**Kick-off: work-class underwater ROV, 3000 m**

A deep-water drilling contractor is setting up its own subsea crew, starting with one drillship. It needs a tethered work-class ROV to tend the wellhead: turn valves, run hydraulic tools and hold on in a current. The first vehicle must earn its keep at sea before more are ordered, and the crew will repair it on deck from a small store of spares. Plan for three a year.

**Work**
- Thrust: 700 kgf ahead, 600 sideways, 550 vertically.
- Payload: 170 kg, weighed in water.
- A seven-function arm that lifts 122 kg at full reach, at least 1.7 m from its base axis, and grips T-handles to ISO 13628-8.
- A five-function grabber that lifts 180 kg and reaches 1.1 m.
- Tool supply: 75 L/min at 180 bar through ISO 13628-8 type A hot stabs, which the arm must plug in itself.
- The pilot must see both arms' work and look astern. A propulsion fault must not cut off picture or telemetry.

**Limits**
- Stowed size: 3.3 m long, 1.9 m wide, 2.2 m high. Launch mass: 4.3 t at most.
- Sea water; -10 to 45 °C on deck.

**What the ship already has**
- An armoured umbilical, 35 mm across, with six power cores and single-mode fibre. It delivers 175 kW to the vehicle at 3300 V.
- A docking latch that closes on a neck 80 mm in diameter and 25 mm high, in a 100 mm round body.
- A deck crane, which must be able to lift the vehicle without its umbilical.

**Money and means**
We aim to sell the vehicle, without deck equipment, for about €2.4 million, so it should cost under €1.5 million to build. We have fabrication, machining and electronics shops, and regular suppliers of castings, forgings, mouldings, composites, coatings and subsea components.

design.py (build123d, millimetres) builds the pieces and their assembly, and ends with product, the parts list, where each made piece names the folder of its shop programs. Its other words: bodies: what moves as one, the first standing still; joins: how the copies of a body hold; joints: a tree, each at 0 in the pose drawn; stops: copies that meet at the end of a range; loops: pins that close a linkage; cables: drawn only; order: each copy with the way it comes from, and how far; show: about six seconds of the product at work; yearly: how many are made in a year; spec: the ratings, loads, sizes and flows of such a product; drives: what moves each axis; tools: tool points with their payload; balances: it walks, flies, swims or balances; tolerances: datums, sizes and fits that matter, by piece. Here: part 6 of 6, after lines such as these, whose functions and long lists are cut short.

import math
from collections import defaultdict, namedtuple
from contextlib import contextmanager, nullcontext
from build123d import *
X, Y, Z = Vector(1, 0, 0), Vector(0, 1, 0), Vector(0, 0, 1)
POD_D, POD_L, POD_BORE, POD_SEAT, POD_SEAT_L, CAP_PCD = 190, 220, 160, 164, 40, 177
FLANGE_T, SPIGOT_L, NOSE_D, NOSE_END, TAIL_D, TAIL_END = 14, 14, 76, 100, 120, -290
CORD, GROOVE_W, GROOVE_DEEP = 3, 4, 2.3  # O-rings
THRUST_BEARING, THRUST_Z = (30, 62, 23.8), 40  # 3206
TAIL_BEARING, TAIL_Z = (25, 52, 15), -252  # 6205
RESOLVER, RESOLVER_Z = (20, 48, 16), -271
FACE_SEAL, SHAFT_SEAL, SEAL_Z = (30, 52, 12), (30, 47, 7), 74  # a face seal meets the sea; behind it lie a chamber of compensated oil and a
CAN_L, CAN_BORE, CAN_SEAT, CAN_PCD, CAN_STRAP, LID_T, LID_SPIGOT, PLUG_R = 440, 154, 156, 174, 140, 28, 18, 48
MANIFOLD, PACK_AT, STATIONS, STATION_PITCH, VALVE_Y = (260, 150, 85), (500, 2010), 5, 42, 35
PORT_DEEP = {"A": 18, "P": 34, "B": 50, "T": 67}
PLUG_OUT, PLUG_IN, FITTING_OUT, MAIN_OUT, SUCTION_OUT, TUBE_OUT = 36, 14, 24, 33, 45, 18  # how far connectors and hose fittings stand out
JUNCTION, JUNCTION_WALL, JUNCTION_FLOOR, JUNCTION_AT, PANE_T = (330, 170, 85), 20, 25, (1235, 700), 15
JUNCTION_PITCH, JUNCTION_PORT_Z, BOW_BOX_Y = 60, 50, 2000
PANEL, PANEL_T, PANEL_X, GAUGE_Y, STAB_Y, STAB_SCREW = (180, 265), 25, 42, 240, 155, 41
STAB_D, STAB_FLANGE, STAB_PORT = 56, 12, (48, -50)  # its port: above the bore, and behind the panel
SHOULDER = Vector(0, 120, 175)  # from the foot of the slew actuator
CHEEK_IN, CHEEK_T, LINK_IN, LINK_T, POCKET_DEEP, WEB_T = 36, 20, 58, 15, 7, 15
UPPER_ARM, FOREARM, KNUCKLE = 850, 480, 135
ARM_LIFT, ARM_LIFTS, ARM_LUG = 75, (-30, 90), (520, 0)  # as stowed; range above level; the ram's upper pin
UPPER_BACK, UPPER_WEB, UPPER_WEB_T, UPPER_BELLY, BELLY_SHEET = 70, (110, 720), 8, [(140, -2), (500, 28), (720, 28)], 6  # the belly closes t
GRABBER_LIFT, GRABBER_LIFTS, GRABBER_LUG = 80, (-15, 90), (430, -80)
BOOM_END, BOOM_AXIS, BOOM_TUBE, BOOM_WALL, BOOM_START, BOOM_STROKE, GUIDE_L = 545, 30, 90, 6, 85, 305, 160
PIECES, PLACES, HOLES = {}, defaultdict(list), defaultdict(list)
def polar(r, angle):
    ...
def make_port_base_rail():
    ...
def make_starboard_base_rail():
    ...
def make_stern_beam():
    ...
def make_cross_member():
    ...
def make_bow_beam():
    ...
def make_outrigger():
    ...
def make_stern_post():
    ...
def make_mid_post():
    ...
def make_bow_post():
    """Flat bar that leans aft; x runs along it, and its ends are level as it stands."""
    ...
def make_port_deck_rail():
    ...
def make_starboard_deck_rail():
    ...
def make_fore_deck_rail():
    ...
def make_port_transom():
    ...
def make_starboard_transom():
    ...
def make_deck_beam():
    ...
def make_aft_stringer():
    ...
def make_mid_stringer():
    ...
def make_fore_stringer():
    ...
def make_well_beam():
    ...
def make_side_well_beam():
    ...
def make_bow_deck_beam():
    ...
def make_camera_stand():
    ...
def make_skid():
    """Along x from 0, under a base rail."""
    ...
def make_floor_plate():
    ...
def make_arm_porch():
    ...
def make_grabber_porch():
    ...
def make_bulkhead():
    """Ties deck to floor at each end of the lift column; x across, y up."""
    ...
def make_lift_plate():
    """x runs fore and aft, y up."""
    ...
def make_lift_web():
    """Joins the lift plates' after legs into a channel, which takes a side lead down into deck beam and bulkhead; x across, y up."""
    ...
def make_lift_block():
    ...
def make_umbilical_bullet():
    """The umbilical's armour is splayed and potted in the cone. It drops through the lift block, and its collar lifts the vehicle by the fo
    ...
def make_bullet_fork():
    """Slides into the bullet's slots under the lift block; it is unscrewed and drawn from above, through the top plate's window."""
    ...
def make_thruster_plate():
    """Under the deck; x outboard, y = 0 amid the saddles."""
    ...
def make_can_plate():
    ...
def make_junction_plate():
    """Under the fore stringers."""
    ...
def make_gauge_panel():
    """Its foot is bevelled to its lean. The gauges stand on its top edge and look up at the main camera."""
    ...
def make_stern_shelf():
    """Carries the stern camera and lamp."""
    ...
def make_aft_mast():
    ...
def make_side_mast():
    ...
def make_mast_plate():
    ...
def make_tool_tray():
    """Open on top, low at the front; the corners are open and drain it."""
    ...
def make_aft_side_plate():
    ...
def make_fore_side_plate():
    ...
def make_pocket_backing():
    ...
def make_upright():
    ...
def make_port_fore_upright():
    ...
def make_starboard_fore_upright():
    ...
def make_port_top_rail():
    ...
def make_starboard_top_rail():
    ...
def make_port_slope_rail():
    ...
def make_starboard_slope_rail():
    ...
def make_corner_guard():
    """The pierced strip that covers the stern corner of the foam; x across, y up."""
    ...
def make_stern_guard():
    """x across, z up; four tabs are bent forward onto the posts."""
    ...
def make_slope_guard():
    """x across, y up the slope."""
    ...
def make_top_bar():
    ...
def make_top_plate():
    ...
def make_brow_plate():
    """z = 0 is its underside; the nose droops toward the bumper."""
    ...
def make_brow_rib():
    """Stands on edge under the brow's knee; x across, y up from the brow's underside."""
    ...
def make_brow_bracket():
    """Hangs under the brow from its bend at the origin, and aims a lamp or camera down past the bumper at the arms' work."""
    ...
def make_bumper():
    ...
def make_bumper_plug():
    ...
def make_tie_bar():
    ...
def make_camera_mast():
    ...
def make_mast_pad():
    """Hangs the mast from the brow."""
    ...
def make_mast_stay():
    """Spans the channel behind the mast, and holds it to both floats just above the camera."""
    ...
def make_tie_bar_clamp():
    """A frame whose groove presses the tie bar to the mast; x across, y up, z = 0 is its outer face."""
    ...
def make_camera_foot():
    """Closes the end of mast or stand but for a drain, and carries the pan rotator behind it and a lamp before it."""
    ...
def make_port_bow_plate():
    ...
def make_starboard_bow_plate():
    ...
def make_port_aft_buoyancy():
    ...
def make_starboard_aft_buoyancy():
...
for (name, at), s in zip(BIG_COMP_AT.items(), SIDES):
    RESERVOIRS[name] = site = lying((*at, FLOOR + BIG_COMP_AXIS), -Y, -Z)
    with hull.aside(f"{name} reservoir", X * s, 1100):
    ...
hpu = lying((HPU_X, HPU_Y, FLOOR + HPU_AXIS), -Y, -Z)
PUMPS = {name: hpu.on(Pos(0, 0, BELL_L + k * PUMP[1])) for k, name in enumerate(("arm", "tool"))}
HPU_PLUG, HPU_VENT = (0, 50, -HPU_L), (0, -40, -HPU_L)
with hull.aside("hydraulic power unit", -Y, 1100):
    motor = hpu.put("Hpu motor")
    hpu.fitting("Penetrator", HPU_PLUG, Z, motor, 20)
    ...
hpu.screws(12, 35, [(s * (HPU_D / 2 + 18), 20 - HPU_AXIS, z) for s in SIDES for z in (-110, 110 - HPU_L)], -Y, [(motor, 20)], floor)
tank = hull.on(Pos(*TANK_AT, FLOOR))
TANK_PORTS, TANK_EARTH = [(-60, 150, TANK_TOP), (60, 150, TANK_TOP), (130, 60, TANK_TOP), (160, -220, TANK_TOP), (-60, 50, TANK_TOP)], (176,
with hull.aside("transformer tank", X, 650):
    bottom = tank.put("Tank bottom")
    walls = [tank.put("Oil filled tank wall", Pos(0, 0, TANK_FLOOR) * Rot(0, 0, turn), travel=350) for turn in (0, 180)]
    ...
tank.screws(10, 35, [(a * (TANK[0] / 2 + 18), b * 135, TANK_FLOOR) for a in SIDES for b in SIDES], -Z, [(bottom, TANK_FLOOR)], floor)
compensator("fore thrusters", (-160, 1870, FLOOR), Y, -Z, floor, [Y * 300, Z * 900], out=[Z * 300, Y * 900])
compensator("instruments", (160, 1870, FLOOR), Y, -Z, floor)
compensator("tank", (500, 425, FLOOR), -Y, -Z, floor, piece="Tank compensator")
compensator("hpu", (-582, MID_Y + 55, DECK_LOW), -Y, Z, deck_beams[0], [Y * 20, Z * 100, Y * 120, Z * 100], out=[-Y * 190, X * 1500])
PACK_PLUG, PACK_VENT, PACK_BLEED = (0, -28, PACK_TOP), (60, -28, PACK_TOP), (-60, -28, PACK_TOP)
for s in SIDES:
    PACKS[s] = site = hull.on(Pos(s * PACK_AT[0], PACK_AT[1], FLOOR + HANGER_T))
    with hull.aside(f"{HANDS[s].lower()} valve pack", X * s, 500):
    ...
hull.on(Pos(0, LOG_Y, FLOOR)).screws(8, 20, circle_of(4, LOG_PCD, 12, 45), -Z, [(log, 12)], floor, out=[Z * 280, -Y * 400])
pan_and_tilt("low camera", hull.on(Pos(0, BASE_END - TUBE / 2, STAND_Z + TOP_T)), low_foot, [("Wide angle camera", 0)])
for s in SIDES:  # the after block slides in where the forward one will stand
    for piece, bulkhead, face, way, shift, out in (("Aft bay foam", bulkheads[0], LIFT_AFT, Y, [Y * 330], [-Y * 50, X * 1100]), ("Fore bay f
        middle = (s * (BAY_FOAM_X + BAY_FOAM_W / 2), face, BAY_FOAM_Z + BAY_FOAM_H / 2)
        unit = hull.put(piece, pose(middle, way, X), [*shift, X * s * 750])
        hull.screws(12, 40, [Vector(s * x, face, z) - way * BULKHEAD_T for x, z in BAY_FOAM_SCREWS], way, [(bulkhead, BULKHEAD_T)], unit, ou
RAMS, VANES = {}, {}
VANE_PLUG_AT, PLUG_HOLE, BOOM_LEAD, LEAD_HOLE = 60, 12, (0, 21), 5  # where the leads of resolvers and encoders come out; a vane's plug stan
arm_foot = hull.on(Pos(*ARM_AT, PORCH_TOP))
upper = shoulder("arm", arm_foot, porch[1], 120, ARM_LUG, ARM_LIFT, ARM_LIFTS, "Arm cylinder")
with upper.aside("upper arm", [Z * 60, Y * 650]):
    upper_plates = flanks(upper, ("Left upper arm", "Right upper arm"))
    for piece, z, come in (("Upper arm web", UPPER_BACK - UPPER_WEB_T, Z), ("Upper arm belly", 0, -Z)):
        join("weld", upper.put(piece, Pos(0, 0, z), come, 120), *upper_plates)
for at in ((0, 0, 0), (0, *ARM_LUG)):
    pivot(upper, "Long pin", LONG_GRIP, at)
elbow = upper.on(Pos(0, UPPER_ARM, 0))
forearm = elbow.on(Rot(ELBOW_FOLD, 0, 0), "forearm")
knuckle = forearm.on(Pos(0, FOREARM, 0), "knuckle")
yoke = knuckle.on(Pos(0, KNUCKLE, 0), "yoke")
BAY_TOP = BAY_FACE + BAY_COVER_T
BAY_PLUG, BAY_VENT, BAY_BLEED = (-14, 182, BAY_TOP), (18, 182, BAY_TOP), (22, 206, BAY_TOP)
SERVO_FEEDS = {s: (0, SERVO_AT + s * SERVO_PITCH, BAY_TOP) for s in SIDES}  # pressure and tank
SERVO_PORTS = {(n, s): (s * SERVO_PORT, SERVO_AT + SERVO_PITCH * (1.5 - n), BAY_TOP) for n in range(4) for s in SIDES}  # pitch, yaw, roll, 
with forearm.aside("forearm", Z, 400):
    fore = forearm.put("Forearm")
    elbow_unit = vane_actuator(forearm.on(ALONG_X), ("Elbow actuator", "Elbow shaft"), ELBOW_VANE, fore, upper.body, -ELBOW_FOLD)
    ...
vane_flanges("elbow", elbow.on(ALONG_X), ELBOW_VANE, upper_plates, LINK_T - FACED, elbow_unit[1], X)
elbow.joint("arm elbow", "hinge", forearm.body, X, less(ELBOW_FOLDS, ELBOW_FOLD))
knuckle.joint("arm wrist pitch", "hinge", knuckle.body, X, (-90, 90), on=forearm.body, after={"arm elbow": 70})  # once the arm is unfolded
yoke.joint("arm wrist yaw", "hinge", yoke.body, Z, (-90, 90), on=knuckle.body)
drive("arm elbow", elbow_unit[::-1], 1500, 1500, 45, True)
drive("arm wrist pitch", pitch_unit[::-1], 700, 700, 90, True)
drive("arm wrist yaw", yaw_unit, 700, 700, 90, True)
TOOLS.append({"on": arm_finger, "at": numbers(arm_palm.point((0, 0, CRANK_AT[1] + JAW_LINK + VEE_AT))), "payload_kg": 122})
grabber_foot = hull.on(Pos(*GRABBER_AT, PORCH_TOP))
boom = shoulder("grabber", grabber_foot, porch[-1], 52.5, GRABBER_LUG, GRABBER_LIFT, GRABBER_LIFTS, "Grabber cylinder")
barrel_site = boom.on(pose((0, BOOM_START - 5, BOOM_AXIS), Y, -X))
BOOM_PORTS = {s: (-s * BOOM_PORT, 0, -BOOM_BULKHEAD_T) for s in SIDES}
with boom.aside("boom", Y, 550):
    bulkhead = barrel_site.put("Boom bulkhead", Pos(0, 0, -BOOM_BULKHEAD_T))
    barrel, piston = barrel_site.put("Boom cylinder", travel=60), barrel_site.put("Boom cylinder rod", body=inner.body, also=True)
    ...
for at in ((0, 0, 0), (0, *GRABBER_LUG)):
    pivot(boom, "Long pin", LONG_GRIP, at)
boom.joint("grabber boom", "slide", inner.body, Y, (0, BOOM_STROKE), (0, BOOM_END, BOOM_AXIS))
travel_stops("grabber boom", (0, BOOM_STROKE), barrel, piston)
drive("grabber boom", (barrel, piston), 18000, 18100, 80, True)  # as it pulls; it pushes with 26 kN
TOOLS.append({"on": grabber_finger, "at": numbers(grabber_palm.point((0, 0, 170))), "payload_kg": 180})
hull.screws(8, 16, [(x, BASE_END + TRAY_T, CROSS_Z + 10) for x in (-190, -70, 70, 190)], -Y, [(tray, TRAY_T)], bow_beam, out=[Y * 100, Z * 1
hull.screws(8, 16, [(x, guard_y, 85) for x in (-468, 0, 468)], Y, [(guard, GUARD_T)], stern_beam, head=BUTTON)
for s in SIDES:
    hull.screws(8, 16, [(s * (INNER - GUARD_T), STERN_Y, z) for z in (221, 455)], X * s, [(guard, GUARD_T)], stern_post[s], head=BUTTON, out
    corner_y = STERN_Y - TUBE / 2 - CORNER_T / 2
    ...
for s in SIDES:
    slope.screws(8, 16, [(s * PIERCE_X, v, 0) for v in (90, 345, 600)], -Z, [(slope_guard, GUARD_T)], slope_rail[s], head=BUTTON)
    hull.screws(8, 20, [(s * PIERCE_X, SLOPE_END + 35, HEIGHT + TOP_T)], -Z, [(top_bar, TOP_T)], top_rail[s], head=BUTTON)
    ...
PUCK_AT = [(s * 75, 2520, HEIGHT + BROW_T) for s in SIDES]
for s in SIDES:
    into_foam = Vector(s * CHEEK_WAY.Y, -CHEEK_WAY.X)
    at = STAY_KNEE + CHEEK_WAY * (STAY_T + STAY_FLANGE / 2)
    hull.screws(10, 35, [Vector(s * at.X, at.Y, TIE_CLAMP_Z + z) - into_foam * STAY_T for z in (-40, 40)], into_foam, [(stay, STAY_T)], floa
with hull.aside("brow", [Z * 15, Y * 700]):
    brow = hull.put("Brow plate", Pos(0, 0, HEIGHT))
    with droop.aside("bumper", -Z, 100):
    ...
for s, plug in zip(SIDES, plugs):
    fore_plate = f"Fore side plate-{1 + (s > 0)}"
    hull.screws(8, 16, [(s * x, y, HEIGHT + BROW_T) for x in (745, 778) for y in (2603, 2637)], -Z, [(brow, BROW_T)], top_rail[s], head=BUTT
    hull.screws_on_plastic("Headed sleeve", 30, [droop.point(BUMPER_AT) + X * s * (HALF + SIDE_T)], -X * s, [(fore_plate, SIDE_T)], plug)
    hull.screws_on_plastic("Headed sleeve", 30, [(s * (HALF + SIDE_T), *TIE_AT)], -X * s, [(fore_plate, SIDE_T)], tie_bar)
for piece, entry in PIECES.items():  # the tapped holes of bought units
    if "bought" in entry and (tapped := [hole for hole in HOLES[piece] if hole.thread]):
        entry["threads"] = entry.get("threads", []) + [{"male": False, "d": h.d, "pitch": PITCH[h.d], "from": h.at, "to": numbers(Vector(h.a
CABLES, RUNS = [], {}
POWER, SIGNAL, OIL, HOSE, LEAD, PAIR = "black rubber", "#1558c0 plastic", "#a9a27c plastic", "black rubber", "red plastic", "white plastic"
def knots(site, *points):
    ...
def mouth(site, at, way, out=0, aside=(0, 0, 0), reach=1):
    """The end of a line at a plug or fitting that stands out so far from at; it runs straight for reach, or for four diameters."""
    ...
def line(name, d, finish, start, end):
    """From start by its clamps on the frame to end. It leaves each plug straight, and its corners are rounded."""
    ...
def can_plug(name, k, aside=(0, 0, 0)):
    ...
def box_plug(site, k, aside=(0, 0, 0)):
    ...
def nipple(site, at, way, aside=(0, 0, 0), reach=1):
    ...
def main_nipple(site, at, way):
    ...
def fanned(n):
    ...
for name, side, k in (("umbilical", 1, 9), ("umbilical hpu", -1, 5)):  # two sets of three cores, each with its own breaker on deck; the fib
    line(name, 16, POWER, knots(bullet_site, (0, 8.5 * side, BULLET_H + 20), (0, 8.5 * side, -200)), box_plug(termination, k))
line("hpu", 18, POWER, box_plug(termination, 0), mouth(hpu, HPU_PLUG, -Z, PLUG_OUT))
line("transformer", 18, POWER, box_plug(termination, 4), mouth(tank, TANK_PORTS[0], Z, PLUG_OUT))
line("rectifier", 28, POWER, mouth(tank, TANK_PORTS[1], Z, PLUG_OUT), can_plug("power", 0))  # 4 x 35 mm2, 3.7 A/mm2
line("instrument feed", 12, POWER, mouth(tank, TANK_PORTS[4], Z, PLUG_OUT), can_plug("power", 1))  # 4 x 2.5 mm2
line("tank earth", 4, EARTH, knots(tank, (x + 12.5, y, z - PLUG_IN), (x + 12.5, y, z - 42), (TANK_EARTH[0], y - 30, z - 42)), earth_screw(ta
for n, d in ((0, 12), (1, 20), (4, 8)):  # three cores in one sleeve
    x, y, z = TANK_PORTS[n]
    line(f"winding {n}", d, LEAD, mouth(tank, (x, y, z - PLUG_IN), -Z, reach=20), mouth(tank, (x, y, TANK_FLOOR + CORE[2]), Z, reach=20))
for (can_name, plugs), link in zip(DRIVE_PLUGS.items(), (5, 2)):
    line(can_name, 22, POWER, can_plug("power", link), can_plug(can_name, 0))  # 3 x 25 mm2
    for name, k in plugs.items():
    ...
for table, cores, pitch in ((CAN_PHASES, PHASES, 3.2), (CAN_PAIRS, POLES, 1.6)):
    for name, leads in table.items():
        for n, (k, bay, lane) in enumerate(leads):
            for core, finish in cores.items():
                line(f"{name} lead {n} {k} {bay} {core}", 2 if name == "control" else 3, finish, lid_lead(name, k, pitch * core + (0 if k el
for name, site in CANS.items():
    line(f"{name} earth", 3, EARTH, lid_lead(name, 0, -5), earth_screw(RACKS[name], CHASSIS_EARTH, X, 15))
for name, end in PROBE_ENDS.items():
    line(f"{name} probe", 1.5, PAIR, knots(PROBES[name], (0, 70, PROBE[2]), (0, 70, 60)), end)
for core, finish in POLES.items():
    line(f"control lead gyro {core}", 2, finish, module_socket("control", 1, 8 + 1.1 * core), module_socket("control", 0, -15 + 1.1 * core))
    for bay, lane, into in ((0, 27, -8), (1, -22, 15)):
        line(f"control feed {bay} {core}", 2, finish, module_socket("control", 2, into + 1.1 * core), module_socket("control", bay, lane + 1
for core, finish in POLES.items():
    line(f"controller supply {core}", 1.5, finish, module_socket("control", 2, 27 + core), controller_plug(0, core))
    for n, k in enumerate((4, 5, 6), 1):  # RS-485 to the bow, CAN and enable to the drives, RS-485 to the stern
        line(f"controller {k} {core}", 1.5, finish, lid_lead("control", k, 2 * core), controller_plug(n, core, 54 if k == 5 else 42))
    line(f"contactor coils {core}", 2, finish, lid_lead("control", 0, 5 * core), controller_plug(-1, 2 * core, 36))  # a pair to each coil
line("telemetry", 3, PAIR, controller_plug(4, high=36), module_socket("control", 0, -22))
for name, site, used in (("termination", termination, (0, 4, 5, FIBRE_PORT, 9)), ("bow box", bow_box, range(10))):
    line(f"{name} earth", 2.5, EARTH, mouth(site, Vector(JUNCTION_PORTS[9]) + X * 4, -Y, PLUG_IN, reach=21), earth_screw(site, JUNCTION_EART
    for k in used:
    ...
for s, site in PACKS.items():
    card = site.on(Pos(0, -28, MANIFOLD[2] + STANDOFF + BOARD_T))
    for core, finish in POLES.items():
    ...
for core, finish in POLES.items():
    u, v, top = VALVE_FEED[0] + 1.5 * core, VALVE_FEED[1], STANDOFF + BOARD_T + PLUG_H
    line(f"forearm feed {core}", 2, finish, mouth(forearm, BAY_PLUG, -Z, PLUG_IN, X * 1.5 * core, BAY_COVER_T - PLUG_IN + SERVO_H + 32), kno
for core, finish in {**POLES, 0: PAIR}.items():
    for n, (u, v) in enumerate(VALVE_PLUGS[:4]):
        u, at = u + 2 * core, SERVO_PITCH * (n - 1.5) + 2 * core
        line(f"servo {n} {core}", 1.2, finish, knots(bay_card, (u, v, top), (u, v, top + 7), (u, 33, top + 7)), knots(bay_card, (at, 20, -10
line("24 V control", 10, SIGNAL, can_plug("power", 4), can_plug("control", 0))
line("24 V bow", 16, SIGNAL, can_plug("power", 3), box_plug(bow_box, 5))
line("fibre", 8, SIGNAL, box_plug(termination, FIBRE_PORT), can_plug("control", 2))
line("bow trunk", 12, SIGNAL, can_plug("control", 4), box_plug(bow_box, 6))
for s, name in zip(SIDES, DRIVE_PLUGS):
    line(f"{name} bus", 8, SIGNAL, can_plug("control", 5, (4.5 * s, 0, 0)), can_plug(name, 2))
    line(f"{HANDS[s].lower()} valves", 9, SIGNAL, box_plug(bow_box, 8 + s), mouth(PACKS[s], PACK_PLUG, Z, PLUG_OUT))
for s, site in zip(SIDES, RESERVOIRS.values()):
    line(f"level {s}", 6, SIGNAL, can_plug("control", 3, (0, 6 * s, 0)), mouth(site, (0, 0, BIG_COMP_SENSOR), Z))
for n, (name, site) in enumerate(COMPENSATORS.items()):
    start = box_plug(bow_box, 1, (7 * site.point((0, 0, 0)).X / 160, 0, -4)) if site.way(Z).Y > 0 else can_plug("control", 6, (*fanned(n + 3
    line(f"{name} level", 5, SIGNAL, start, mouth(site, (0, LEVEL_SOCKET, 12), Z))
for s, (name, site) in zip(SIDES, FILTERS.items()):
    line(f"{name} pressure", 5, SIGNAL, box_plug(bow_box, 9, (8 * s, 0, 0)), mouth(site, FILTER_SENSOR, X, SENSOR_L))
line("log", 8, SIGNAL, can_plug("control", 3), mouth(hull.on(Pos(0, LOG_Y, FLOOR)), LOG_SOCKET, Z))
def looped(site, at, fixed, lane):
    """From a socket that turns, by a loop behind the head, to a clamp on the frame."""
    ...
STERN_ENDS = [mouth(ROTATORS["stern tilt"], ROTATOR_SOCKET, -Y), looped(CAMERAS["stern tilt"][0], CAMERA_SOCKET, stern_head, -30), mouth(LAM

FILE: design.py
for n, end in enumerate(STERN_ENDS):
    line(f"stern {n}", 6, SIGNAL, can_plug("control", 1 if n == 1 else 6, (*fanned(n), 0)), end)
BOW_ENDS = []
for name in ("low camera", "main camera"):
    pan = ROTATORS[f"{name} pan"]
    BOW_ENDS += [mouth(pan, ROTATOR_SOCKET, -Y), mouth(LAMPS[name], LAMP_SOCKET, -Y), looped(ROTATORS[f"{name} tilt"], ROTATOR_SOCKET, pan, -18)]
    BOW_ENDS += [looped(site, CAMERA_SOCKET, pan, lane) for site, lane in zip(CAMERAS[f"{name} tilt"], (-36, 36))]
BOW_ENDS += [mouth(CAMERAS["brow"][0], CAMERA_SOCKET, -Y), *(mouth(LAMPS[f"{side} brow"], LAMP_SOCKET, -Y) for side in ("port", "middle", "starboard"))]
BOW_ENDS += [*(knots(hull.on(Pos(at)), PUCK_SOCKET, (0, -180, PUCK_SOCKET[2]), (0, -180, -60)) for at in PUCK_AT), mouth(sonar_site, SONAR_SOCKET, -Z)]
BOW_PLUGS = [2, 2, 2, 2, 1, 1, 3, 3, 1, 4, 0, 4, 4, 0, 4, 0]
for n, (k, end) in enumerate(zip(BOW_PLUGS, BOW_ENDS)):
    u, v = fanned(BOW_PLUGS[:n].count(k))
    line(f"bow {n}", 6, POWER, box_plug(bow_box, k, (u, 0, v)), end)

# ---------------------------------------------------------------- oil at the sea's pressure, from the compensators
# What may leak at a shaft seal shares no oil with electronics, and 3300 V none with the rest.
BOX_VENT = (-JUNCTION[0] / 2, 0, JUNCTION_PORT_Z)
OILED = {"aft thrusters": [], "fore thrusters": [], "instruments": [nipple(bow_box, BOX_VENT, -X), *(nipple(pack, PACK_VENT, Z) for pack in PACKS.values())],
         "tank": [nipple(tank, TANK_PORTS[2], Z), nipple(termination, BOX_VENT, -X)], "hpu": [nipple(hpu, HPU_VENT, -Z)]}
for name, site in THRUSTERS.items():
    OILED["aft thrusters" if "aft" in name else "fore thrusters"].append(nipple(site, (0, 0, TAIL_END), -Z))
for name, ends in OILED.items():
    for n, end in enumerate(ends):
        line(f"{name} oil {n}", 6, OIL, nipple(COMPENSATORS[name], (0, 0, 0), Z, (*fanned(n), 0)), end)


# ---------------------------------------------------------------- hydraulics: one circuit for the arms, one for tools
def gallery(s, end, port):
    return nipple(PACKS[s], (end * MANIFOLD[0] / 2, VALVE_Y, MANIFOLD[2] - PORT_DEEP[port]), X * end)


def work_port(s, station, port):
    return nipple(PACKS[s], (stations()[station], MANIFOLD[1] / 2, MANIFOLD[2] - PORT_DEEP[port]), Y)


def stab(s):
    return main_nipple(panel_site, (s * PANEL_X, STAB_Y + STAB_PORT[0], STAB_PORT[1]), -Z)


def oil_port(site, ports, use, way):
    piece, at = ports[use]
    return mouth(site, at, way, {"Suction fitting": SUCTION_OUT, "Main fitting": MAIN_OUT, "Hose fitting": FITTING_OUT}[piece])


# Bores of 38 for a pump's suction (1.3 m/s), 19 for its 88 L/min, 10 for the arms' 20, 8 for a case drain and 4 for one function
SUCTION_HOSE, MAIN_HOSE, ARM_HOSE, DRAIN_HOSE, WORK_HOSE, SENSOR = 48, 27, 16, 12, 8, 4
WRIST_ARCH = 375  # above the boom's axis of lift
for s, name, d, supply, back in ((1, "tool", MAIN_HOSE, stab(1), stab(-1)), (-1, "arm", ARM_HOSE, gallery(1, 1, "P"), gallery(1, 1, "T"))):
    reservoir, pump_site, unit = RESERVOIRS[name], PUMPS[name], FILTERS[name]
    for use, size in (("suction", SUCTION_HOSE), ("drain", DRAIN_HOSE)):
        line(f"{name} {use}", size, HOSE, oil_port(reservoir, RESERVOIR_PORTS, use, Z), oil_port(pump_site, PUMP_PORTS, use, X))
    line(f"{name} delivery", d, HOSE, oil_port(pump_site, PUMP_PORTS, "delivery", -X), main_nipple(unit, FILTER_PORTS[-1], -X))
    line(f"{name} relief", d, HOSE, main_nipple(unit, FILTER_RELIEF, -X), oil_port(reservoir, RESERVOIR_PORTS, "relief", Z))
    line(f"{name} supply", d, HOSE, main_nipple(unit, FILTER_PORTS[1], X), supply)
    line(f"{name} return", d, HOSE, back, oil_port(reservoir, RESERVOIR_PORTS, "return", Z))
    line(f"{name} gauge", 6, HOSE, nipple(unit, FILTER_TAPS["gauge"], -Y), nipple(panel_site, (s * PANEL_X, GAUGE_Y, 0), -Z))
for port in "PT":
    line(f"cross {port}", 14, HOSE, gallery(1, -1, port), gallery(-1, 1, port))
for port in "AB":
    line(f"pilot {port}", 6, HOSE, work_port(1, 0, port), nipple(FILTERS["tool"], FILTER_TAPS[port], -Y))


# The lines of an arm pass each joint in a bight round its axis, so that they are as long as any pose asks.
def off_turret(foot, body, lane):
    """Over the slew axis, and down to a clamp behind the foot."""
    return [*knots(foot.on(body=body), (lane, -45, 285)), *knots(foot, (lane, -150, 280), (lane, -150, 160))]


def past_shoulder(link, foot, name, lane, back):
    """From a clamp on the link's back down its side, round the shoulder pin and off the turret."""
    side = math.copysign(82 + abs(lane) / 2, lane)
    return [*knots(link, (lane, 340, back), (side, 240, back)), *knots(foot.on(body=f"{name} turret"), (side, SHOULDER.Y + 45, SHOULDER.Z - 35), (side, 5, 225)), *off_turret(foot, f"{name} turret", lane)]


def down_upper_arm(lane):
    return [*knots(upper, (lane, 600, UPPER_BACK + 8)), *past_shoulder(upper, arm_foot, "arm", lane, UPPER_BACK + 8)]


def from_forearm(port, out, lane, high):
    start = mouth(forearm, port, Z, out, reach=high)
    return [*start, *knots(forearm, (lane, -125, BAY_TOP + 50)), *knots(upper, (lane, UPPER_ARM + 135, UPPER_BACK + 35)), *down_upper_arm(lane)]


def past_wrist(s, side):
    """From the knuckle's back round the pitch axis to the forearm's back."""
    return [*knots(knuckle, (s * side, 95, 125)), *knots(forearm, (s * side, FOREARM + 10, -55), (s * side, FOREARM - 85, 135))]


def over_boom(start, lane):
    """From the wrist in an arch that pays out the boom's stroke, to a clamp on the boom's back."""
    back = BOOM_BACK + WEB_T + 8
    return [*start, *knots(boom, (lane, 455, WRIST_ARCH), (lane, 425, back)), *past_shoulder(boom, grabber_foot, "grabber", lane or 38, back)]


def ram_hose(name, foot, s, aside=0):
    turret, lane = foot.on(body=f"{name} turret"), s * (60 + aside)
    start = mouth(RAMS[name], (s * RAM_PORT[0], *RAM_PORT[1:]), X * s, PLUG_OUT if aside else FITTING_OUT, Z * RAM_PLUG * bool(aside), 76)
    return [*start, *knots(turret, (lane + s * 60, 230, 320), (lane + s * 35, -10, 295)), *knots(foot, (lane, -150, 270), (lane, -150, 160))]


def vane_lead(name):
    site, end, plug = VANES[name]
    return mouth(site, (*plug, end), Z, PLUG_OUT, reach=22)


def vane_port(name, s, reach):
    site, end, _ = VANES[name]
    return nipple(site, (0, 0, s * end), Z * s, reach=reach)


def forearm_plug(n, reach):
    return mouth(forearm, BAY_PLUG, Z, PLUG_OUT, (*polar(6, 90 * n), 0), reach)


def wrist_hose(site, use, s, reach):
    return nipple(site, WRIST_PORTS[use, s], -Y, reach=reach)


def wrist_lead(site, reach):
    return mouth(site, WRIST_PLUG, -Y, PLUG_OUT, reach=reach)


line("forearm", 7, POWER, box_plug(bow_box, 8), from_forearm(BAY_PLUG, PLUG_OUT, -6, 30))
line("forearm oil", 6, OIL, nipple(COMPENSATORS["instruments"], (0, 0, 0), Z, (*fanned(3), 0)), from_forearm(BAY_VENT, FITTING_OUT, 6, 30))
line("arm wrist", SENSOR, POWER, forearm_plug(1, 70), [*wrist_lead(arm_wrist, 70), *past_wrist(-1, 134)])
line("pitch sensor", SENSOR, POWER, forearm_plug(0, 60), [*vane_lead("pitch"), *knots(forearm, (95, FOREARM - 60, 130))])
line("yaw sensor", SENSOR, POWER, forearm_plug(2, 65), [*vane_lead("yaw"), *past_wrist(1, 134)])
line("elbow sensor", SENSOR, POWER, box_plug(bow_box, 8, (0, 0, -7)), [*vane_lead("elbow"), *knots(elbow, (92, -130, UPPER_BACK + 35)), *down_upper_arm(32)])
line("boom sensor", SENSOR, POWER, box_plug(bow_box, 7, (0, 0, -7)), [*mouth(barrel_site, (*BOOM_LEAD, 0), -Z, reach=60), *knots(boom, (-BOOM_LEAD[0], -40, 150)), *off_turret(grabber_foot, "grabber turret", -40)])
for name, foot, k in (("arm", arm_foot, 8), ("grabber", grabber_foot, 7)):
    line(f"{name} slew sensor", SENSOR, POWER, box_plug(bow_box, k, (7, 0, 0)), mouth(foot, (0, SLEW_PORT[1], SLEW_PLUG_Z), -Y, PLUG_OUT))
    line(f"{name} ram sensor", SENSOR, POWER, box_plug(bow_box, k, (-7, 0, 0)), ram_hose(name, foot, 1, 12))
line("grabber wrist", SENSOR, POWER, box_plug(bow_box, 7, (0, 0, 6)), over_boom(wrist_lead(grabber_wrist, WRIST_ARCH - 128), 0))
for s, port in zip(SIDES, "AB"):
    elbow_hose = [*vane_port("elbow", s, 40), *knots(elbow, (s * 100, -130, UPPER_BACK + 25)), *down_upper_arm(s * 46)]
    for station, end in enumerate((ram_hose("arm", arm_foot, s), nipple(arm_foot, (s * SLEW_PORT[0], *SLEW_PORT[1:]), -Y), from_forearm(SERVO_FEEDS[s], FITTING_OUT, s * 24, 55 + 5 * s), elbow_hose), 1):
        line(f"arm {station} {port}", WORK_HOSE, HOSE, work_port(1, station, port), end)
    boom_hose = [*nipple(barrel_site, BOOM_PORTS[s], -Z, reach=30), *knots(boom, (5 * s, -40, 140)), *off_turret(grabber_foot, "grabber turret", 5 * s)]
    wrist_hoses = [over_boom(wrist_hose(grabber_wrist, use, s, WRIST_ARCH - short), s * lane) for use, short, lane in (("roll", 136, 10), ("jaw", 116, 26))]
    for station, end in enumerate((ram_hose("grabber", grabber_foot, s), nipple(grabber_foot, (s * SLEW_PORT[0], *SLEW_PORT[1:]), -Y), boom_hose, *wrist_hoses)):
        line(f"grabber {station} {port}", WORK_HOSE, HOSE, work_port(-1, station, port), end)
    feed = [nipple(forearm, SERVO_PORTS[n, s], Z, reach=24 + 8 * n) for n in range(4)]
    line(f"pitch {port}", 5, HOSE, feed[0], [*vane_port("pitch", s, 30), *knots(forearm, (s * 85, FOREARM - 50, 95))])
    yaw_way = past_wrist(s, 110) if s > 0 else [*knots(yoke, (-70, -80, -105), (-100, -150, 0)), *knots(forearm, (-100, FOREARM - 70, 130))]
    line(f"yaw {port}", 5, HOSE, feed[1], [*vane_port("yaw", s, 45), *yaw_way])
    for n, use, reach in ((2, "roll", 45), (3, "jaw", 60)):
        line(f"hand {n} {port}", 5, HOSE, feed[n], [*wrist_hose(arm_wrist, use, s, reach), *past_wrist(s, 98 + 9 * n)])


def copies(piece, shape):
    return [place * shape for place in PLACES[piece]]


if __name__ == "__main__":
    assembly = Compound(children=[
        *copies("Port base rail", make_port_base_rail()),  # Port base rail
        *copies("Starboard base rail", make_starboard_base_rail()),  # Starboard base rail
        *copies("Stern beam", make_stern_beam()),  # Stern beam
        *copies("Cross member", make_cross_member()),  # Cross member
        *copies("Bow beam", make_bow_beam()),  # Bow beam
        *copies("Outrigger", make_outrigger()),  # Outrigger
        *copies("Stern post", make_stern_post()),  # Stern post
        *copies("Mid post", make_mid_post()),  # Mid post
        *copies("Bow post", make_bow_post()),  # Bow post
        *copies("Port deck rail", make_port_deck_rail()),  # Port deck rail
        *copies("Starboard deck rail", make_starboard_deck_rail()),  # Starboard deck rail
        *copies("Fore deck rail", make_fore_deck_rail()),  # Fore deck rail
        *copies("Port transom", make_port_transom()),  # Port transom
        *copies("Starboard transom", make_starboard_transom()),  # Starboard transom
        *copies("Deck beam", make_deck_beam()),  # Deck beam
        *copies("Aft stringer", make_aft_stringer()),  # Aft stringer
        *copies("Mid stringer", make_mid_stringer()),  # Mid stringer

        *copies("Fore stringer", make_fore_stringer()),  # Fore stringer
        *copies("Well beam", make_well_beam()),  # Well beam
        *copies("Side well beam", make_side_well_beam()),  # Side well beam
        *copies("Bow deck beam", make_bow_deck_beam()),  # Bow deck beam
        *copies("Camera stand", make_camera_stand()),  # Camera stand
        *copies("Skid", make_skid()),  # Skid
        *copies("Floor plate", make_floor_plate()),  # Floor plate
        *copies("Arm porch", make_arm_porch()),  # Arm porch
        *copies("Grabber porch", make_grabber_porch()),  # Grabber porch
        *copies("Bulkhead", make_bulkhead()),  # Bulkhead
        *copies("Lift plate", make_lift_plate()),  # Lift plate
        *copies("Lift web", make_lift_web()),  # Lift web
        *copies("Lift block", make_lift_block()),  # Lift block
        *copies("Umbilical bullet", make_umbilical_bullet()),  # Umbilical bullet
        *copies("Bullet fork", make_bullet_fork()),  # Bullet fork
        *copies("Thruster plate", make_thruster_plate()),  # Thruster plate
        *copies("Can plate", make_can_plate()),  # Can plate
        *copies("Junction plate", make_junction_plate()),  # Junction plate
        *copies("Gauge panel", make_gauge_panel()),  # Gauge panel
        *copies("Stern shelf", make_stern_shelf()),  # Stern shelf
        *copies("Aft mast", make_aft_mast()),  # Aft mast
        *copies("Side mast", make_side_mast()),  # Side mast
        *copies("Mast plate", make_mast_plate()),  # Mast plate
        *copies("Tool tray", make_tool_tray()),  # Tool tray
        *copies("Aft side plate", make_aft_side_plate()),  # Aft side plate
        *copies("Fore side plate", make_fore_side_plate()),  # Fore side plate
        *copies("Pocket backing", make_pocket_backing()),  # Pocket backing
        *copies("Upright", make_upright()),  # Upright
        *copies("Port fore upright", make_port_fore_upright()),  # Port fore upright
        *copies("Starboard fore upright", make_starboard_fore_upright()),  # Starboard fore upright
        *copies("Port top rail", make_port_top_rail()),  # Port top rail
        *copies("Starboard top rail", make_starboard_top_rail()),  # Starboard top rail
        *copies("Port slope rail", make_port_slope_rail()),  # Port slope rail
        *copies("Starboard slope rail", make_starboard_slope_rail()),  # Starboard slope rail
        *copies("Corner guard", make_corner_guard()),  # Corner guard
        *copies("Stern guard", make_stern_guard()),  # Stern guard
        *copies("Slope guard", make_slope_guard()),  # Slope guard
        *copies("Top bar", make_top_bar()),  # Top bar
        *copies("Top plate", make_top_plate()),  # Top plate
        *copies("Brow plate", make_brow_plate()),  # Brow plate
        *copies("Brow rib", make_brow_rib()),  # Brow rib
        *copies("Brow bracket", make_brow_bracket()),  # Brow bracket
        *copies("Bumper", make_bumper()),  # Bumper
        *copies("Bumper plug", make_bumper_plug()),  # Bumper plug
        *copies("Tie bar", make_tie_bar()),  # Tie bar
        *copies("Camera mast", make_camera_mast()),  # Camera mast
        *copies("Mast pad", make_mast_pad()),  # Mast pad
        *copies("Mast stay", make_mast_stay()),  # Mast stay
        *copies("Tie bar clamp", make_tie_bar_clamp()),  # Tie bar clamp
        *copies("Camera foot", make_camera_foot()),  # Camera foot
        *copies("Port bow plate", make_port_bow_plate()),  # Port bow plate
        *copies("Starboard bow plate", make_starboard_bow_plate()),  # Starboard bow plate
        *copies("Port aft buoyancy", make_port_aft_buoyancy()),  # Port aft buoyancy
        *copies("Starboard aft buoyancy", make_starboard_aft_buoyancy()),  # Starboard aft buoyancy
        *copies("Port mid buoyancy", make_port_mid_buoyancy()),  # Port mid buoyancy
        *copies("Starboard mid buoyancy", make_starboard_mid_buoyancy()),  # Starboard mid buoyancy
        *copies("Port fore buoyancy", make_port_fore_buoyancy()),  # Port fore buoyancy
        *copies("Starboard fore buoyancy", make_starboard_fore_buoyancy()),  # Starboard fore buoyancy
        *copies("Aft keel foam", make_aft_keel_foam()),  # Aft keel foam
        *copies("Fore keel foam", make_fore_keel_foam()),  # Fore keel foam
        *copies("Column foam", make_column_foam()),  # Column foam
        *copies("Aft bay foam", make_aft_bay_foam()),  # Aft bay foam
        *copies("Fore bay foam", make_fore_bay_foam()),  # Fore bay foam
        *copies("Narrow belly foam", make_narrow_belly_foam()),  # Narrow belly foam
        *copies("Wide belly foam", make_wide_belly_foam()),  # Wide belly foam
        *copies("Oil filled pod", make_oil_filled_pod()),  # Oil filled pod
        *copies("Nose cap", make_nose_cap()),  # Nose cap
        *copies("Tail cap", make_tail_cap()),  # Tail cap
        *copies("Thruster shaft", make_thruster_shaft()),  # Thruster shaft
        *copies("Propeller", make_propeller()),  # Propeller
        *copies("Hub cone", make_hub_cone()),  # Hub cone
        *copies("Strut ring", make_strut_ring()),  # Strut ring
        *copies("Duct strut", make_duct_strut()),  # Duct strut
        *copies("Duct", make_duct()),  # Duct
        *copies("Motor stator", make_motor_stator()),  # Motor stator
        *copies("Motor rotor", make_motor_rotor()),  # Motor rotor
        *copies("Thrust bearing inner", make_thrust_bearing_inner()),  # Thrust bearing inner
        *copies("Thrust bearing outer", make_thrust_bearing_outer()),  # Thrust bearing outer
        *copies("Tail bearing inner", make_tail_bearing_inner()),  # Tail bearing inner
        *copies("Tail bearing outer", make_tail_bearing_outer()),  # Tail bearing outer
        *copies("Resolver rotor", make_resolver_rotor()),  # Resolver rotor
        *copies("Resolver stator", make_resolver_stator()),  # Resolver stator
        *copies("Shaft seal", make_shaft_seal()),  # Shaft seal
        *copies("Face seal case", make_face_seal_case()),  # Face seal case
        *copies("Face seal sleeve", make_face_seal_sleeve()),  # Face seal sleeve
        *copies("Shaft circlip", make_shaft_circlip()),  # Shaft circlip
        *copies("Bore circlip", make_bore_circlip()),  # Bore circlip
        *copies("Propeller key", make_propeller_key()),  # Propeller key
        *copies("Rotor key", make_rotor_key()),  # Rotor key
        *copies("Pod seal", make_pod_seal()),  # Pod seal
        *copies("Penetrator", make_penetrator()),  # Penetrator
        *copies("Feeder penetrator", make_feeder_penetrator()),  # Feeder penetrator
        *copies("Bus penetrator", make_bus_penetrator()),  # Bus penetrator
        *copies("Thruster connector", make_thruster_connector()),  # Thruster connector
        *copies("Feed connector", make_feed_connector()),  # Feed connector
        *copies("Trunk connector", make_trunk_connector()),  # Trunk connector
        *copies("Connector", make_connector()),  # Connector
        *copies("Fibre penetrator", make_fibre_penetrator()),  # Fibre penetrator
        *copies("Sensor plug", make_sensor_plug()),  # Sensor plug
        *copies("Hose fitting", make_hose_fitting()),  # Hose fitting
        *copies("Main fitting", make_main_fitting()),  # Main fitting
        *copies("Suction fitting", make_suction_fitting()),  # Suction fitting
        *copies("Tube fitting", make_tube_fitting()),  # Tube fitting
        *copies("Bleed screw", make_bleed_screw()),  # Bleed screw
        *copies("Low saddle", make_low_saddle()),  # Low saddle
        *copies("Tall saddle", make_tall_saddle()),  # Tall saddle
        *copies("Low saddle web", make_low_saddle_web()),  # Low saddle web
        *copies("Tall saddle web", make_tall_saddle_web()),  # Tall saddle web
        *copies("Clamp strap", make_clamp_strap()),  # Clamp strap
        *copies("Pressure can", make_pressure_can()),  # Pressure can
        *copies("Blind end cap", make_blind_end_cap()),  # Blind end cap
        *copies("Connector end cap", make_connector_end_cap()),  # Connector end cap
        *copies("Drive end cap", make_drive_end_cap()),  # Drive end cap
        *copies("Power end cap", make_power_end_cap()),  # Power end cap
        *copies("Can seal", make_can_seal()),  # Can seal
        *copies("Vent valve", make_vent_valve()),  # Vent valve
        *copies("Chassis", make_chassis()),  # Chassis
        *copies("Chassis foot", make_chassis_foot()),  # Chassis foot
        *copies("Thermal pad", make_thermal_pad()),  # Thermal pad
        *copies("Water probe", make_water_probe()),  # Water probe
        *copies("Thruster drive", make_thruster_drive()),  # Thruster drive
        *copies("Rectifier", make_rectifier()),  # Rectifier
        *copies("Instrument supply", make_instrument_supply()),  # Instrument supply
        *copies("Breaker module", make_breaker_module()),  # Breaker module
        *copies("Fibre multiplexer", make_fibre_multiplexer()),  # Fibre multiplexer
        *copies("Rate gyro", make_rate_gyro()),  # Rate gyro
        *copies("Controller board", make_controller_board()),  # Controller board
        *copies("Valve driver board", make_valve_driver_board()),  # Valve driver board
        *copies("Standoff", make_standoff()),  # Standoff
        *copies("Tank bottom", make_tank_bottom()),  # Tank bottom
        *copies("Oil filled tank wall", make_oil_filled_tank_wall()),  # Oil filled tank wall
        *copies("Tank rim", make_tank_rim()),  # Tank rim
        *copies("Tank gasket", make_tank_gasket()),  # Tank gasket
        *copies("Oil filled tank lid", make_oil_filled_tank_lid()),  # Oil filled tank lid
        *copies("Transformer", make_transformer()),  # Transformer
        *copies("Oil filled junction box", make_oil_filled_junction_box()),  # Oil filled junction box
        *copies("Junction gasket", make_junction_gasket()),  # Junction gasket
        *copies("Junction window", make_junction_window()),  # Junction window
        *copies("Window frame", make_window_frame()),  # Window frame
        *copies("Box hanger", make_box_hanger()),  # Box hanger
        *copies("Terminal block", make_terminal_block()),  # Terminal block
        *copies("Fuse block", make_fuse_block()),  # Fuse block
        *copies("Hpu motor", make_hpu_motor()),  # Hpu motor
        *copies("Bell housing", make_bell_housing()),  # Bell housing
        *copies("Pump coupling", make_pump_coupling()),  # Pump coupling
        *copies("Arm pump", make_arm_pump()),  # Arm pump
        *copies("Tool pump", make_tool_pump()),  # Tool pump
        *copies("Reservoir", make_reservoir()),  # Reservoir
        *copies("Compensator", make_compensator()),  # Compensator
        *copies("Tank compensator", make_tank_compensator()),  # Tank compensator
        *copies("Arm filter", make_arm_filter()),  # Arm filter
        *copies("Tool filter", make_tool_filter()),  # Tool filter
        *copies("Manifold", make_manifold()),  # Manifold
        *copies("Pack foot", make_pack_foot()),  # Pack foot
        *copies("Oil filled valve cover", make_oil_filled_valve_cover()),  # Oil filled valve cover
        *copies("Valve cover gasket", make_valve_cover_gasket()),  # Valve cover gasket
        *copies("Cartridge valve", make_cartridge_valve()),  # Cartridge valve
        *copies("Port plug", make_port_plug()),  # Port plug
        *copies("Rotator housing", make_rotator_housing()),  # Rotator housing
        *copies("Rotator output", make_rotator_output()),  # Rotator output
        *copies("Pan bracket", make_pan_bracket()),  # Pan bracket
        *copies("Camera bracket", make_camera_bracket()),  # Camera bracket
        *copies("Zoom camera", make_zoom_camera()),  # Zoom camera
        *copies("Low light camera", make_low_light_camera()),  # Low light camera
        *copies("Wide angle camera", make_wide_angle_camera()),  # Wide angle camera
        *copies("Utility camera", make_utility_camera()),  # Utility camera
        *copies("Lamp", make_lamp()),  # Lamp
        *copies("Sonar", make_sonar()),  # Sonar
        *copies("Doppler log", make_doppler_log()),  # Doppler log
        *copies("Compass", make_compass()),  # Compass
        *copies("Transponder", make_transponder()),  # Transponder
        *copies("Anode", make_anode()),  # Anode
        *copies("Trim weight", make_trim_weight()),  # Trim weight
        *copies("Gauge", make_gauge()),  # Gauge
        *copies("Pressure sensor", make_pressure_sensor()),  # Pressure sensor
        *copies("Hot stab receptacle", make_hot_stab_receptacle()),  # Hot stab receptacle
        *copies("Small washer", make_small_washer()),  # Small washer
        *copies("Washer", make_washer()),  # Washer
        *copies("Headed sleeve", make_headed_sleeve()),  # Headed sleeve
        *copies("Slew housing", make_slew_housing()),  # Slew housing
        *copies("Slew rotor", make_slew_rotor()),  # Slew rotor
        *copies("Turret base", make_turret_base()),  # Turret base
        *copies("Turret cheek", make_turret_cheek()),  # Turret cheek
        *copies("Shoulder bush", make_shoulder_bush()),  # Shoulder bush
        *copies("Long pin", make_long_pin()),  # Long pin
        *copies("Short pin", make_short_pin()),  # Short pin
        *copies("Pin circlip", make_pin_circlip()),  # Pin circlip
        *copies("Arm cylinder", make_arm_cylinder()),  # Arm cylinder
        *copies("Arm cylinder rod", make_arm_cylinder_rod()),  # Arm cylinder rod
        *copies("Grabber cylinder", make_grabber_cylinder()),  # Grabber cylinder
        *copies("Grabber cylinder rod", make_grabber_cylinder_rod()),  # Grabber cylinder rod
        *copies("Left upper arm", make_left_upper_arm()),  # Left upper arm
        *copies("Right upper arm", make_right_upper_arm()),  # Right upper arm
        *copies("Upper arm web", make_upper_arm_web()),  # Upper arm web
        *copies("Upper arm belly", make_upper_arm_belly()),  # Upper arm belly
        *copies("Elbow shim", make_elbow_shim()),  # Elbow shim
        *copies("Wrist shim", make_wrist_shim()),  # Wrist shim
        *copies("Elbow actuator", make_elbow_actuator()),  # Elbow actuator
        *copies("Elbow shaft", make_elbow_shaft()),  # Elbow shaft
        *copies("Wrist actuator", make_wrist_actuator()),  # Wrist actuator
        *copies("Wrist actuator shaft", make_wrist_actuator_shaft()),  # Wrist actuator shaft
        *copies("Forearm", make_forearm()),  # Forearm
        *copies("Forearm gasket", make_forearm_gasket()),  # Forearm gasket
        *copies("Forearm cover", make_forearm_cover()),  # Forearm cover
        *copies("Servo valve block", make_servo_valve_block()),  # Servo valve block
        *copies("Knuckle", make_knuckle()),  # Knuckle
        *copies("Yoke cheek", make_yoke_cheek()),  # Yoke cheek
        *copies("Yoke plate", make_yoke_plate()),  # Yoke plate
        *copies("Jaw wrist motor", make_jaw_wrist_motor()),  # Jaw wrist motor
        *copies("Jaw wrist spindle", make_jaw_wrist_spindle()),  # Jaw wrist spindle
        *copies("Jaw piston", make_jaw_piston()),  # Jaw piston
        *copies("Claw wrist motor", make_claw_wrist_motor()),  # Claw wrist motor
        *copies("Claw wrist spindle", make_claw_wrist_spindle()),  # Claw wrist spindle
        *copies("Claw piston", make_claw_piston()),  # Claw piston
        *copies("Palm flange", make_palm_flange()),  # Palm flange
        *copies("Jaw cheek", make_jaw_cheek()),  # Jaw cheek
        *copies("Claw cheek", make_claw_cheek()),  # Claw cheek
        *copies("Slide block", make_slide_block()),  # Slide block
        *copies("Link bush", make_link_bush()),  # Link bush
        *copies("Finger bush", make_finger_bush()),  # Finger bush
        *copies("Jaw crosshead", make_jaw_crosshead()),  # Jaw crosshead
        *copies("Claw crosshead", make_claw_crosshead()),  # Claw crosshead
        *copies("Jaw crank", make_jaw_crank()),  # Jaw crank
        *copies("Jaw link", make_jaw_link()),  # Jaw link
        *copies("Jaw finger", make_jaw_finger()),  # Jaw finger
        *copies("Claw finger", make_claw_finger()),  # Claw finger
        *copies("Claw lever", make_claw_lever()),  # Claw lever
        *copies("Claw blade", make_claw_blade()),  # Claw blade
        *copies("Flange dowel", make_flange_dowel()),  # Flange dowel
        *copies("Housing dowel", make_housing_dowel()),  # Housing dowel
        *copies("Link dowel", make_link_dowel()),  # Link dowel
        *copies("Blade dowel", make_blade_dowel()),  # Blade dowel
        *copies("Palm dowel", make_palm_dowel()),  # Palm dowel
        *copies("Left boom plate", make_left_boom_plate()),  # Left boom plate
        *copies("Right boom plate", make_right_boom_plate()),  # Right boom plate
        *copies("Boom web", make_boom_web()),  # Boom web
        *copies("Guide keeper", make_guide_keeper()),  # Guide keeper
        *copies("Boom bulkhead", make_boom_bulkhead()),  # Boom bulkhead
        *copies("Boom guide", make_boom_guide()),  # Boom guide
        *copies("Inner boom", make_inner_boom()),  # Inner boom
        *copies("Boom end plate", make_boom_end_plate()),  # Boom end plate
        *copies("Boom cylinder", make_boom_cylinder()),  # Boom cylinder
        *copies("Boom cylinder rod", make_boom_cylinder_rod()),  # Boom cylinder rod
        *copies("Countersunk screw M10x40, thread lock", make_countersunk_screw(10, 40)),  # Countersunk screw M10x40, thread lock
        *copies("Countersunk screw M10x60, thread lock", make_countersunk_screw(10, 60)),  # Countersunk screw M10x60, thread lock
        *copies("Screw M6x12, thread lock", make_screw(6, 12)),  # Screw M6x12, thread lock
        *copies("Screw M8x35, thread lock", make_screw(8, 35)),  # Screw M8x35, thread lock
        *copies("Screw M10x30, thread lock", make_screw(10, 30)),  # Screw M10x30, thread lock
        *copies("Screw M6x35, thread lock", make_screw(6, 35)),  # Screw M6x35, thread lock
        *copies("Screw M6x25, thread lock", make_screw(6, 25)),  # Screw M6x25, thread lock
        *copies("Screw M10x50, thread lock", make_screw(10, 50)),  # Screw M10x50, thread lock
        *copies("Button screw M6x30, thread lock", make_button_screw(6, 30)),  # Button screw M6x30, thread lock
        *copies("Screw M8x20, thread lock", make_screw(8, 20)),  # Screw M8x20, thread lock
        *copies("Screw M10x40, thread lock", make_screw(10, 40)),  # Screw M10x40, thread lock
        *copies("Screw M6x20, thread lock", make_screw(6, 20)),  # Screw M6x20, thread lock
        *copies("Screw M6x40, thread lock", make_screw(6, 40)),  # Screw M6x40, thread lock
        *copies("Screw M6x30, thread lock", make_screw(6, 30)),  # Screw M6x30, thread lock
        *copies("Screw M6x12, earth", make_screw(6, 12)),  # Screw M6x12, earth
        *copies("Screw M4x10, thread lock", make_screw(4, 10)),  # Screw M4x10, thread lock
        *copies("Countersunk screw M6x35, thread lock", make_countersunk_screw(6, 35)),  # Countersunk screw M6x35, thread lock
        *copies("Screw M3x6, thread lock", make_screw(3, 6)),  # Screw M3x6, thread lock
        *copies("Screw M6x16, thread lock", make_screw(6, 16)),  # Screw M6x16, thread lock
        *copies("Screw M6x35, nylon patch", make_screw(6, 35)),  # Screw M6x35, nylon patch
        *copies("Screw M8x25, thread lock", make_screw(8, 25)),  # Screw M8x25, thread lock
        *copies("Screw M10x25, thread lock", make_screw(10, 25)),  # Screw M10x25, thread lock
        *copies("Screw M12x35, thread lock", make_screw(12, 35)),  # Screw M12x35, thread lock
        *copies("Screw M12x100, thread lock", make_screw(12, 100)),  # Screw M12x100, thread lock
        *copies("Screw M10x35, thread lock", make_screw(10, 35)),  # Screw M10x35, thread lock
        *copies("Screw M6x85, thread lock", make_screw(6, 85)),  # Screw M6x85, thread lock
        *copies("Countersunk screw M10x30, thread lock", make_countersunk_screw(10, 30)),  # Countersunk screw M10x30, thread lock
        *copies("Screw M12x60, thread lock", make_screw(12, 60)),  # Screw M12x60, thread lock
        *copies("Countersunk screw M6x20, thread lock", make_countersunk_screw(6, 20)),  # Countersunk screw M6x20, thread lock
        *copies("Screw M12x80, thread lock", make_screw(12, 80)),  # Screw M12x80, thread lock
        *copies("Screw M8x30, thread lock", make_screw(8, 30)),  # Screw M8x30, thread lock
        *copies("Screw M12x40, thread lock", make_screw(12, 40)),  # Screw M12x40, thread lock
        *copies("Screw M8x16, thread lock", make_screw(8, 16)),  # Screw M8x16, thread lock
        *copies("Button screw M8x16, thread lock", make_button_screw(8, 16)),  # Button screw M8x16, thread lock
        *copies("Button screw M8x30, thread lock", make_button_screw(8, 30)),  # Button screw M8x30, thread lock
        *copies("Countersunk screw M8x20, thread lock", make_countersunk_screw(8, 20)),  # Countersunk screw M8x20, thread lock
        *copies("Button screw M8x20, thread lock", make_button_screw(8, 20)),  # Button screw M8x20, thread lock
        *copies("Button screw M10x35, thread lock", make_button_screw(10, 35)),  # Button screw M10x35, thread lock
        *copies("Screw M8x40, thread lock", make_screw(8, 40)),  # Screw M8x40, thread lock
        *copies("Screw M8x110, thread lock", make_screw(8, 110)),  # Screw M8x110, thread lock
        *copies("Screw M8x65, thread lock", make_screw(8, 65)),  # Screw M8x65, thread lock
    ])


def ram_travel(lug, stowed, lift):
    shut, wanted = ram_lengths(lug, (stowed, lift))
    return round(wanted - shut, 1)


def running(turns):
    return {name: 360 * turns for name in THRUSTERS}


def cap_fits(seat, length, *bores):
    """Spigot and O-ring groove, from the flange's seat; bores: z and class."""
    r = seat / 2 - 0.04
    outside = [{"at": [r, 0, -2], "size": "h7"}, {"at": [r - GROOVE_DEEP, 0, 1 - length / 2], "size": "h9", "ra": 1.6}]
    return {"general": "ISO 2768-mK", "datums": [[0, POD_D / 2 - 3, 0], [r, 0, -2]], "features": outside + [{"at": [0, 0, z], "size": size, "position": 0.05, "ra": 0.8} for z, size in bores]}


def seat_fits(seat, aft, fore, bore_class, in_line):
    """The seats at both ends of a pod or can, and the bore between them."""
    seats = [{"at": [0, 0, z], "size": "H8", "position": in_line, "ra": 0.8} for z in (aft + 10, fore - 10)]
    return {"general": "ISO 2768-mK", "datums": [[0, POD_D / 2 - 3, fore], [seat / 2, 0, fore - 10]], "features": [*seats, {"at": [0, 0, (aft + fore) / 2], "size": bore_class}]}


JAWS = {joint["name"]: joint["range"] for joint in JOINTS if joint["name"] in ("arm jaw", "grabber jaw")}
product = {
    "name": "Kasif 02 work-class underwater ROV",
    "yearly": 3,
    "pieces": PIECES,
    "bodies": BODIES,
    "joins": JOINS,
    "joints": JOINTS,
    "loops": LOOPS,
    "stops": STOPS,
    "drives": DRIVES,
    "tools": TOOLS,

    # Rails
    #   3300 V 3~ 16 A   the umbilical's first three cores, through the termination box to the HPU motor
    #   3300 V 3~ 18 A   its second three, through the termination box to the transformer
    #   440 V 3~ 127 A   transformer to the rectifier in the power can, by a 160 A fuse in each phase and 4 x 35 mm2
    #   600 V DC 150 A   rectifier to the port drive can (4 drives, up to 104 A) and the starboard one (3 drives, up to 78 A), each by its own fuse and contactor; each drive has its fuse too
    #                    a resistor charges a can's drives for half a second before its contactor closes
    #   230 V 3~ 9 A     the transformer's second winding to the three instrument supplies, which so outlive a fault beyond the rectifier's fuses
    #   24 V 40 A        first supply, to the breaker module in the control can: controller, multiplexer, gyro, log, stern lamp, camera and rotator; 12 A in all
    #   24 V 2 x 40 A    second and third, to the fuse block in the bow box, which has a fuse for each lead: lamps (27 A) on one; valves, rotators, cameras and sensors (23 A) on the other
    # Drivers and inputs
    #   7 thrusters      each a 30 A servo drive, 50 A peak; one cable holds its phases and its resolver's pairs; CAN and safe torque off from control port 5 to every drive
    #   2 contactors     24 V coils, each on an output of the controller, by control port 0 and power port 4; the insulation monitor reports by the same cable,
    #                    and the pilot opens or recloses either drive can
    #   telemetry        the umbilical's fibre, by optical feed-throughs in termination port 7 and control port 2, to the multiplexer
    #   HPU motor        started and stopped at the surface, on its own three cores
    #   arm, grabber     five valves in each pack and four in the forearm, each on a valve driver board; RS-485 from control port 4 by the bow box, ended in the forearm;
    #                    each joint's resolver or encoder has its converter within, and a lead to that bus; lock valves hold the load
    #   tool circuit     the starboard pack's first valve pilots the shut-off valve before the hot stabs
    #   5 rotators       24 V and RS-485 from the bow box, the stern one from control port 6; they have no brake
    #   5 cameras, sonar, compass, transponder, log   24 V and a channel of the multiplexer: the bow's by control port 4, the stern camera by port 1, the log by port 3
    #   6 lamps          24 V, dimmed over RS-485
    #   2 pressure sensors   on the filters of both circuits, by the bow box; two gauges repeat them to the main camera
    #   7 level sensors, 4 water probes   on compensators and reservoirs, and in each can; they raise an alarm at the console
    # Earth: a core of each power cable, to a screw in each can, box and tank and to the shell of each motor's connector.
    # Stop: the buttons at console and winch open both 3300 V contactors on deck. If telemetry is lost, the controller drops
    # the drives' safe torque off and both contactors, and the valves centre on their lock valves.
    "cables": CABLES,
    "tolerances": {
        "Nose cap": cap_fits(POD_SEAT, SPIGOT_L, (THRUST_Z + 10, "H7"), (SEAL_Z + 3, "H8"), (CHAMBER_Z[1] + 5, "H7")),
        "Tail cap": cap_fits(POD_SEAT, SPIGOT_L, (tail_z(TAIL_Z) - 7, "H7"), (tail_z(RESOLVER_Z) - 12, "H8")),
        "Oil filled pod": seat_fits(POD_SEAT, -POD_L, 0, "H8", 0.05),
        "Blind end cap": cap_fits(CAN_SEAT, LID_SPIGOT),
        "Connector end cap": cap_fits(CAN_SEAT, LID_SPIGOT),
        "Drive end cap": cap_fits(CAN_SEAT, LID_SPIGOT),
        "Power end cap": cap_fits(CAN_SEAT, LID_SPIGOT),
        "Pressure can": seat_fits(CAN_SEAT, -CAN_HALF, CAN_HALF, "H10", 0.2),
        "Forearm": {"general": "ISO 2768-mK", "features": [{"at": [20, 0, 0], "size": "H7"}]},
        "Knuckle": {"general": "ISO 2768-mK", "features": [{"at": [20, 0, 0], "size": "H7"}, {"at": [0, KNUCKLE, 20], "size": "H7"}]},
        "together": [["Claw blade", "Claw lever"]],  # reamed in one stack
    },
    "order": STEPS[0],
    "balances": True,
    "show": [
        {"move": {**running(2), "arm elbow": 105, "main camera tilt": -20, "low camera pan": -30, "stern tilt": 25, "grabber ram": ram_travel(GRABBER_LUG, GRABBER_LIFT, 45)}, "seconds": 1.5},
        {"move": {**running(4), "arm ram": ram_travel(ARM_LUG, ARM_LIFT, 40), "arm slew": 12, "arm wrist pitch": 15, "arm jaw": JAWS["arm jaw"][1], "grabber jaw": JAWS["grabber jaw"][1],
                  "grabber ram": ram_travel(GRABBER_LUG, GRABBER_LIFT, 10), "grabber slew": -12, "main camera pan": 20, "low camera tilt": 15}, "seconds": 1.5},
        {"move": {**running(6), "grabber boom": BOOM_STROKE, "grabber wrist roll": 90, "arm wrist yaw": 30, "arm elbow": 90}, "seconds": 1.2},
        {"light": True, "move": {**running(7), "arm jaw": JAWS["arm jaw"][0], "grabber jaw": JAWS["grabber jaw"][0]}, "seconds": 0.8},
        {"move": {**running(9), "arm wrist roll": 270, "arm ram": ram_travel(ARM_LUG, ARM_LIFT, 55), "main camera pan": -15}, "seconds": 1.5},
    ],
    # The oil in pods, boxes and tank is neither drawn nor counted
    "spec": {"grams": 3800000, "depth_m": 3000, "volts": 3300, "watts": 175000, "use": "outdoor, wet, sea water", "celsius": [-10, 45]},
}
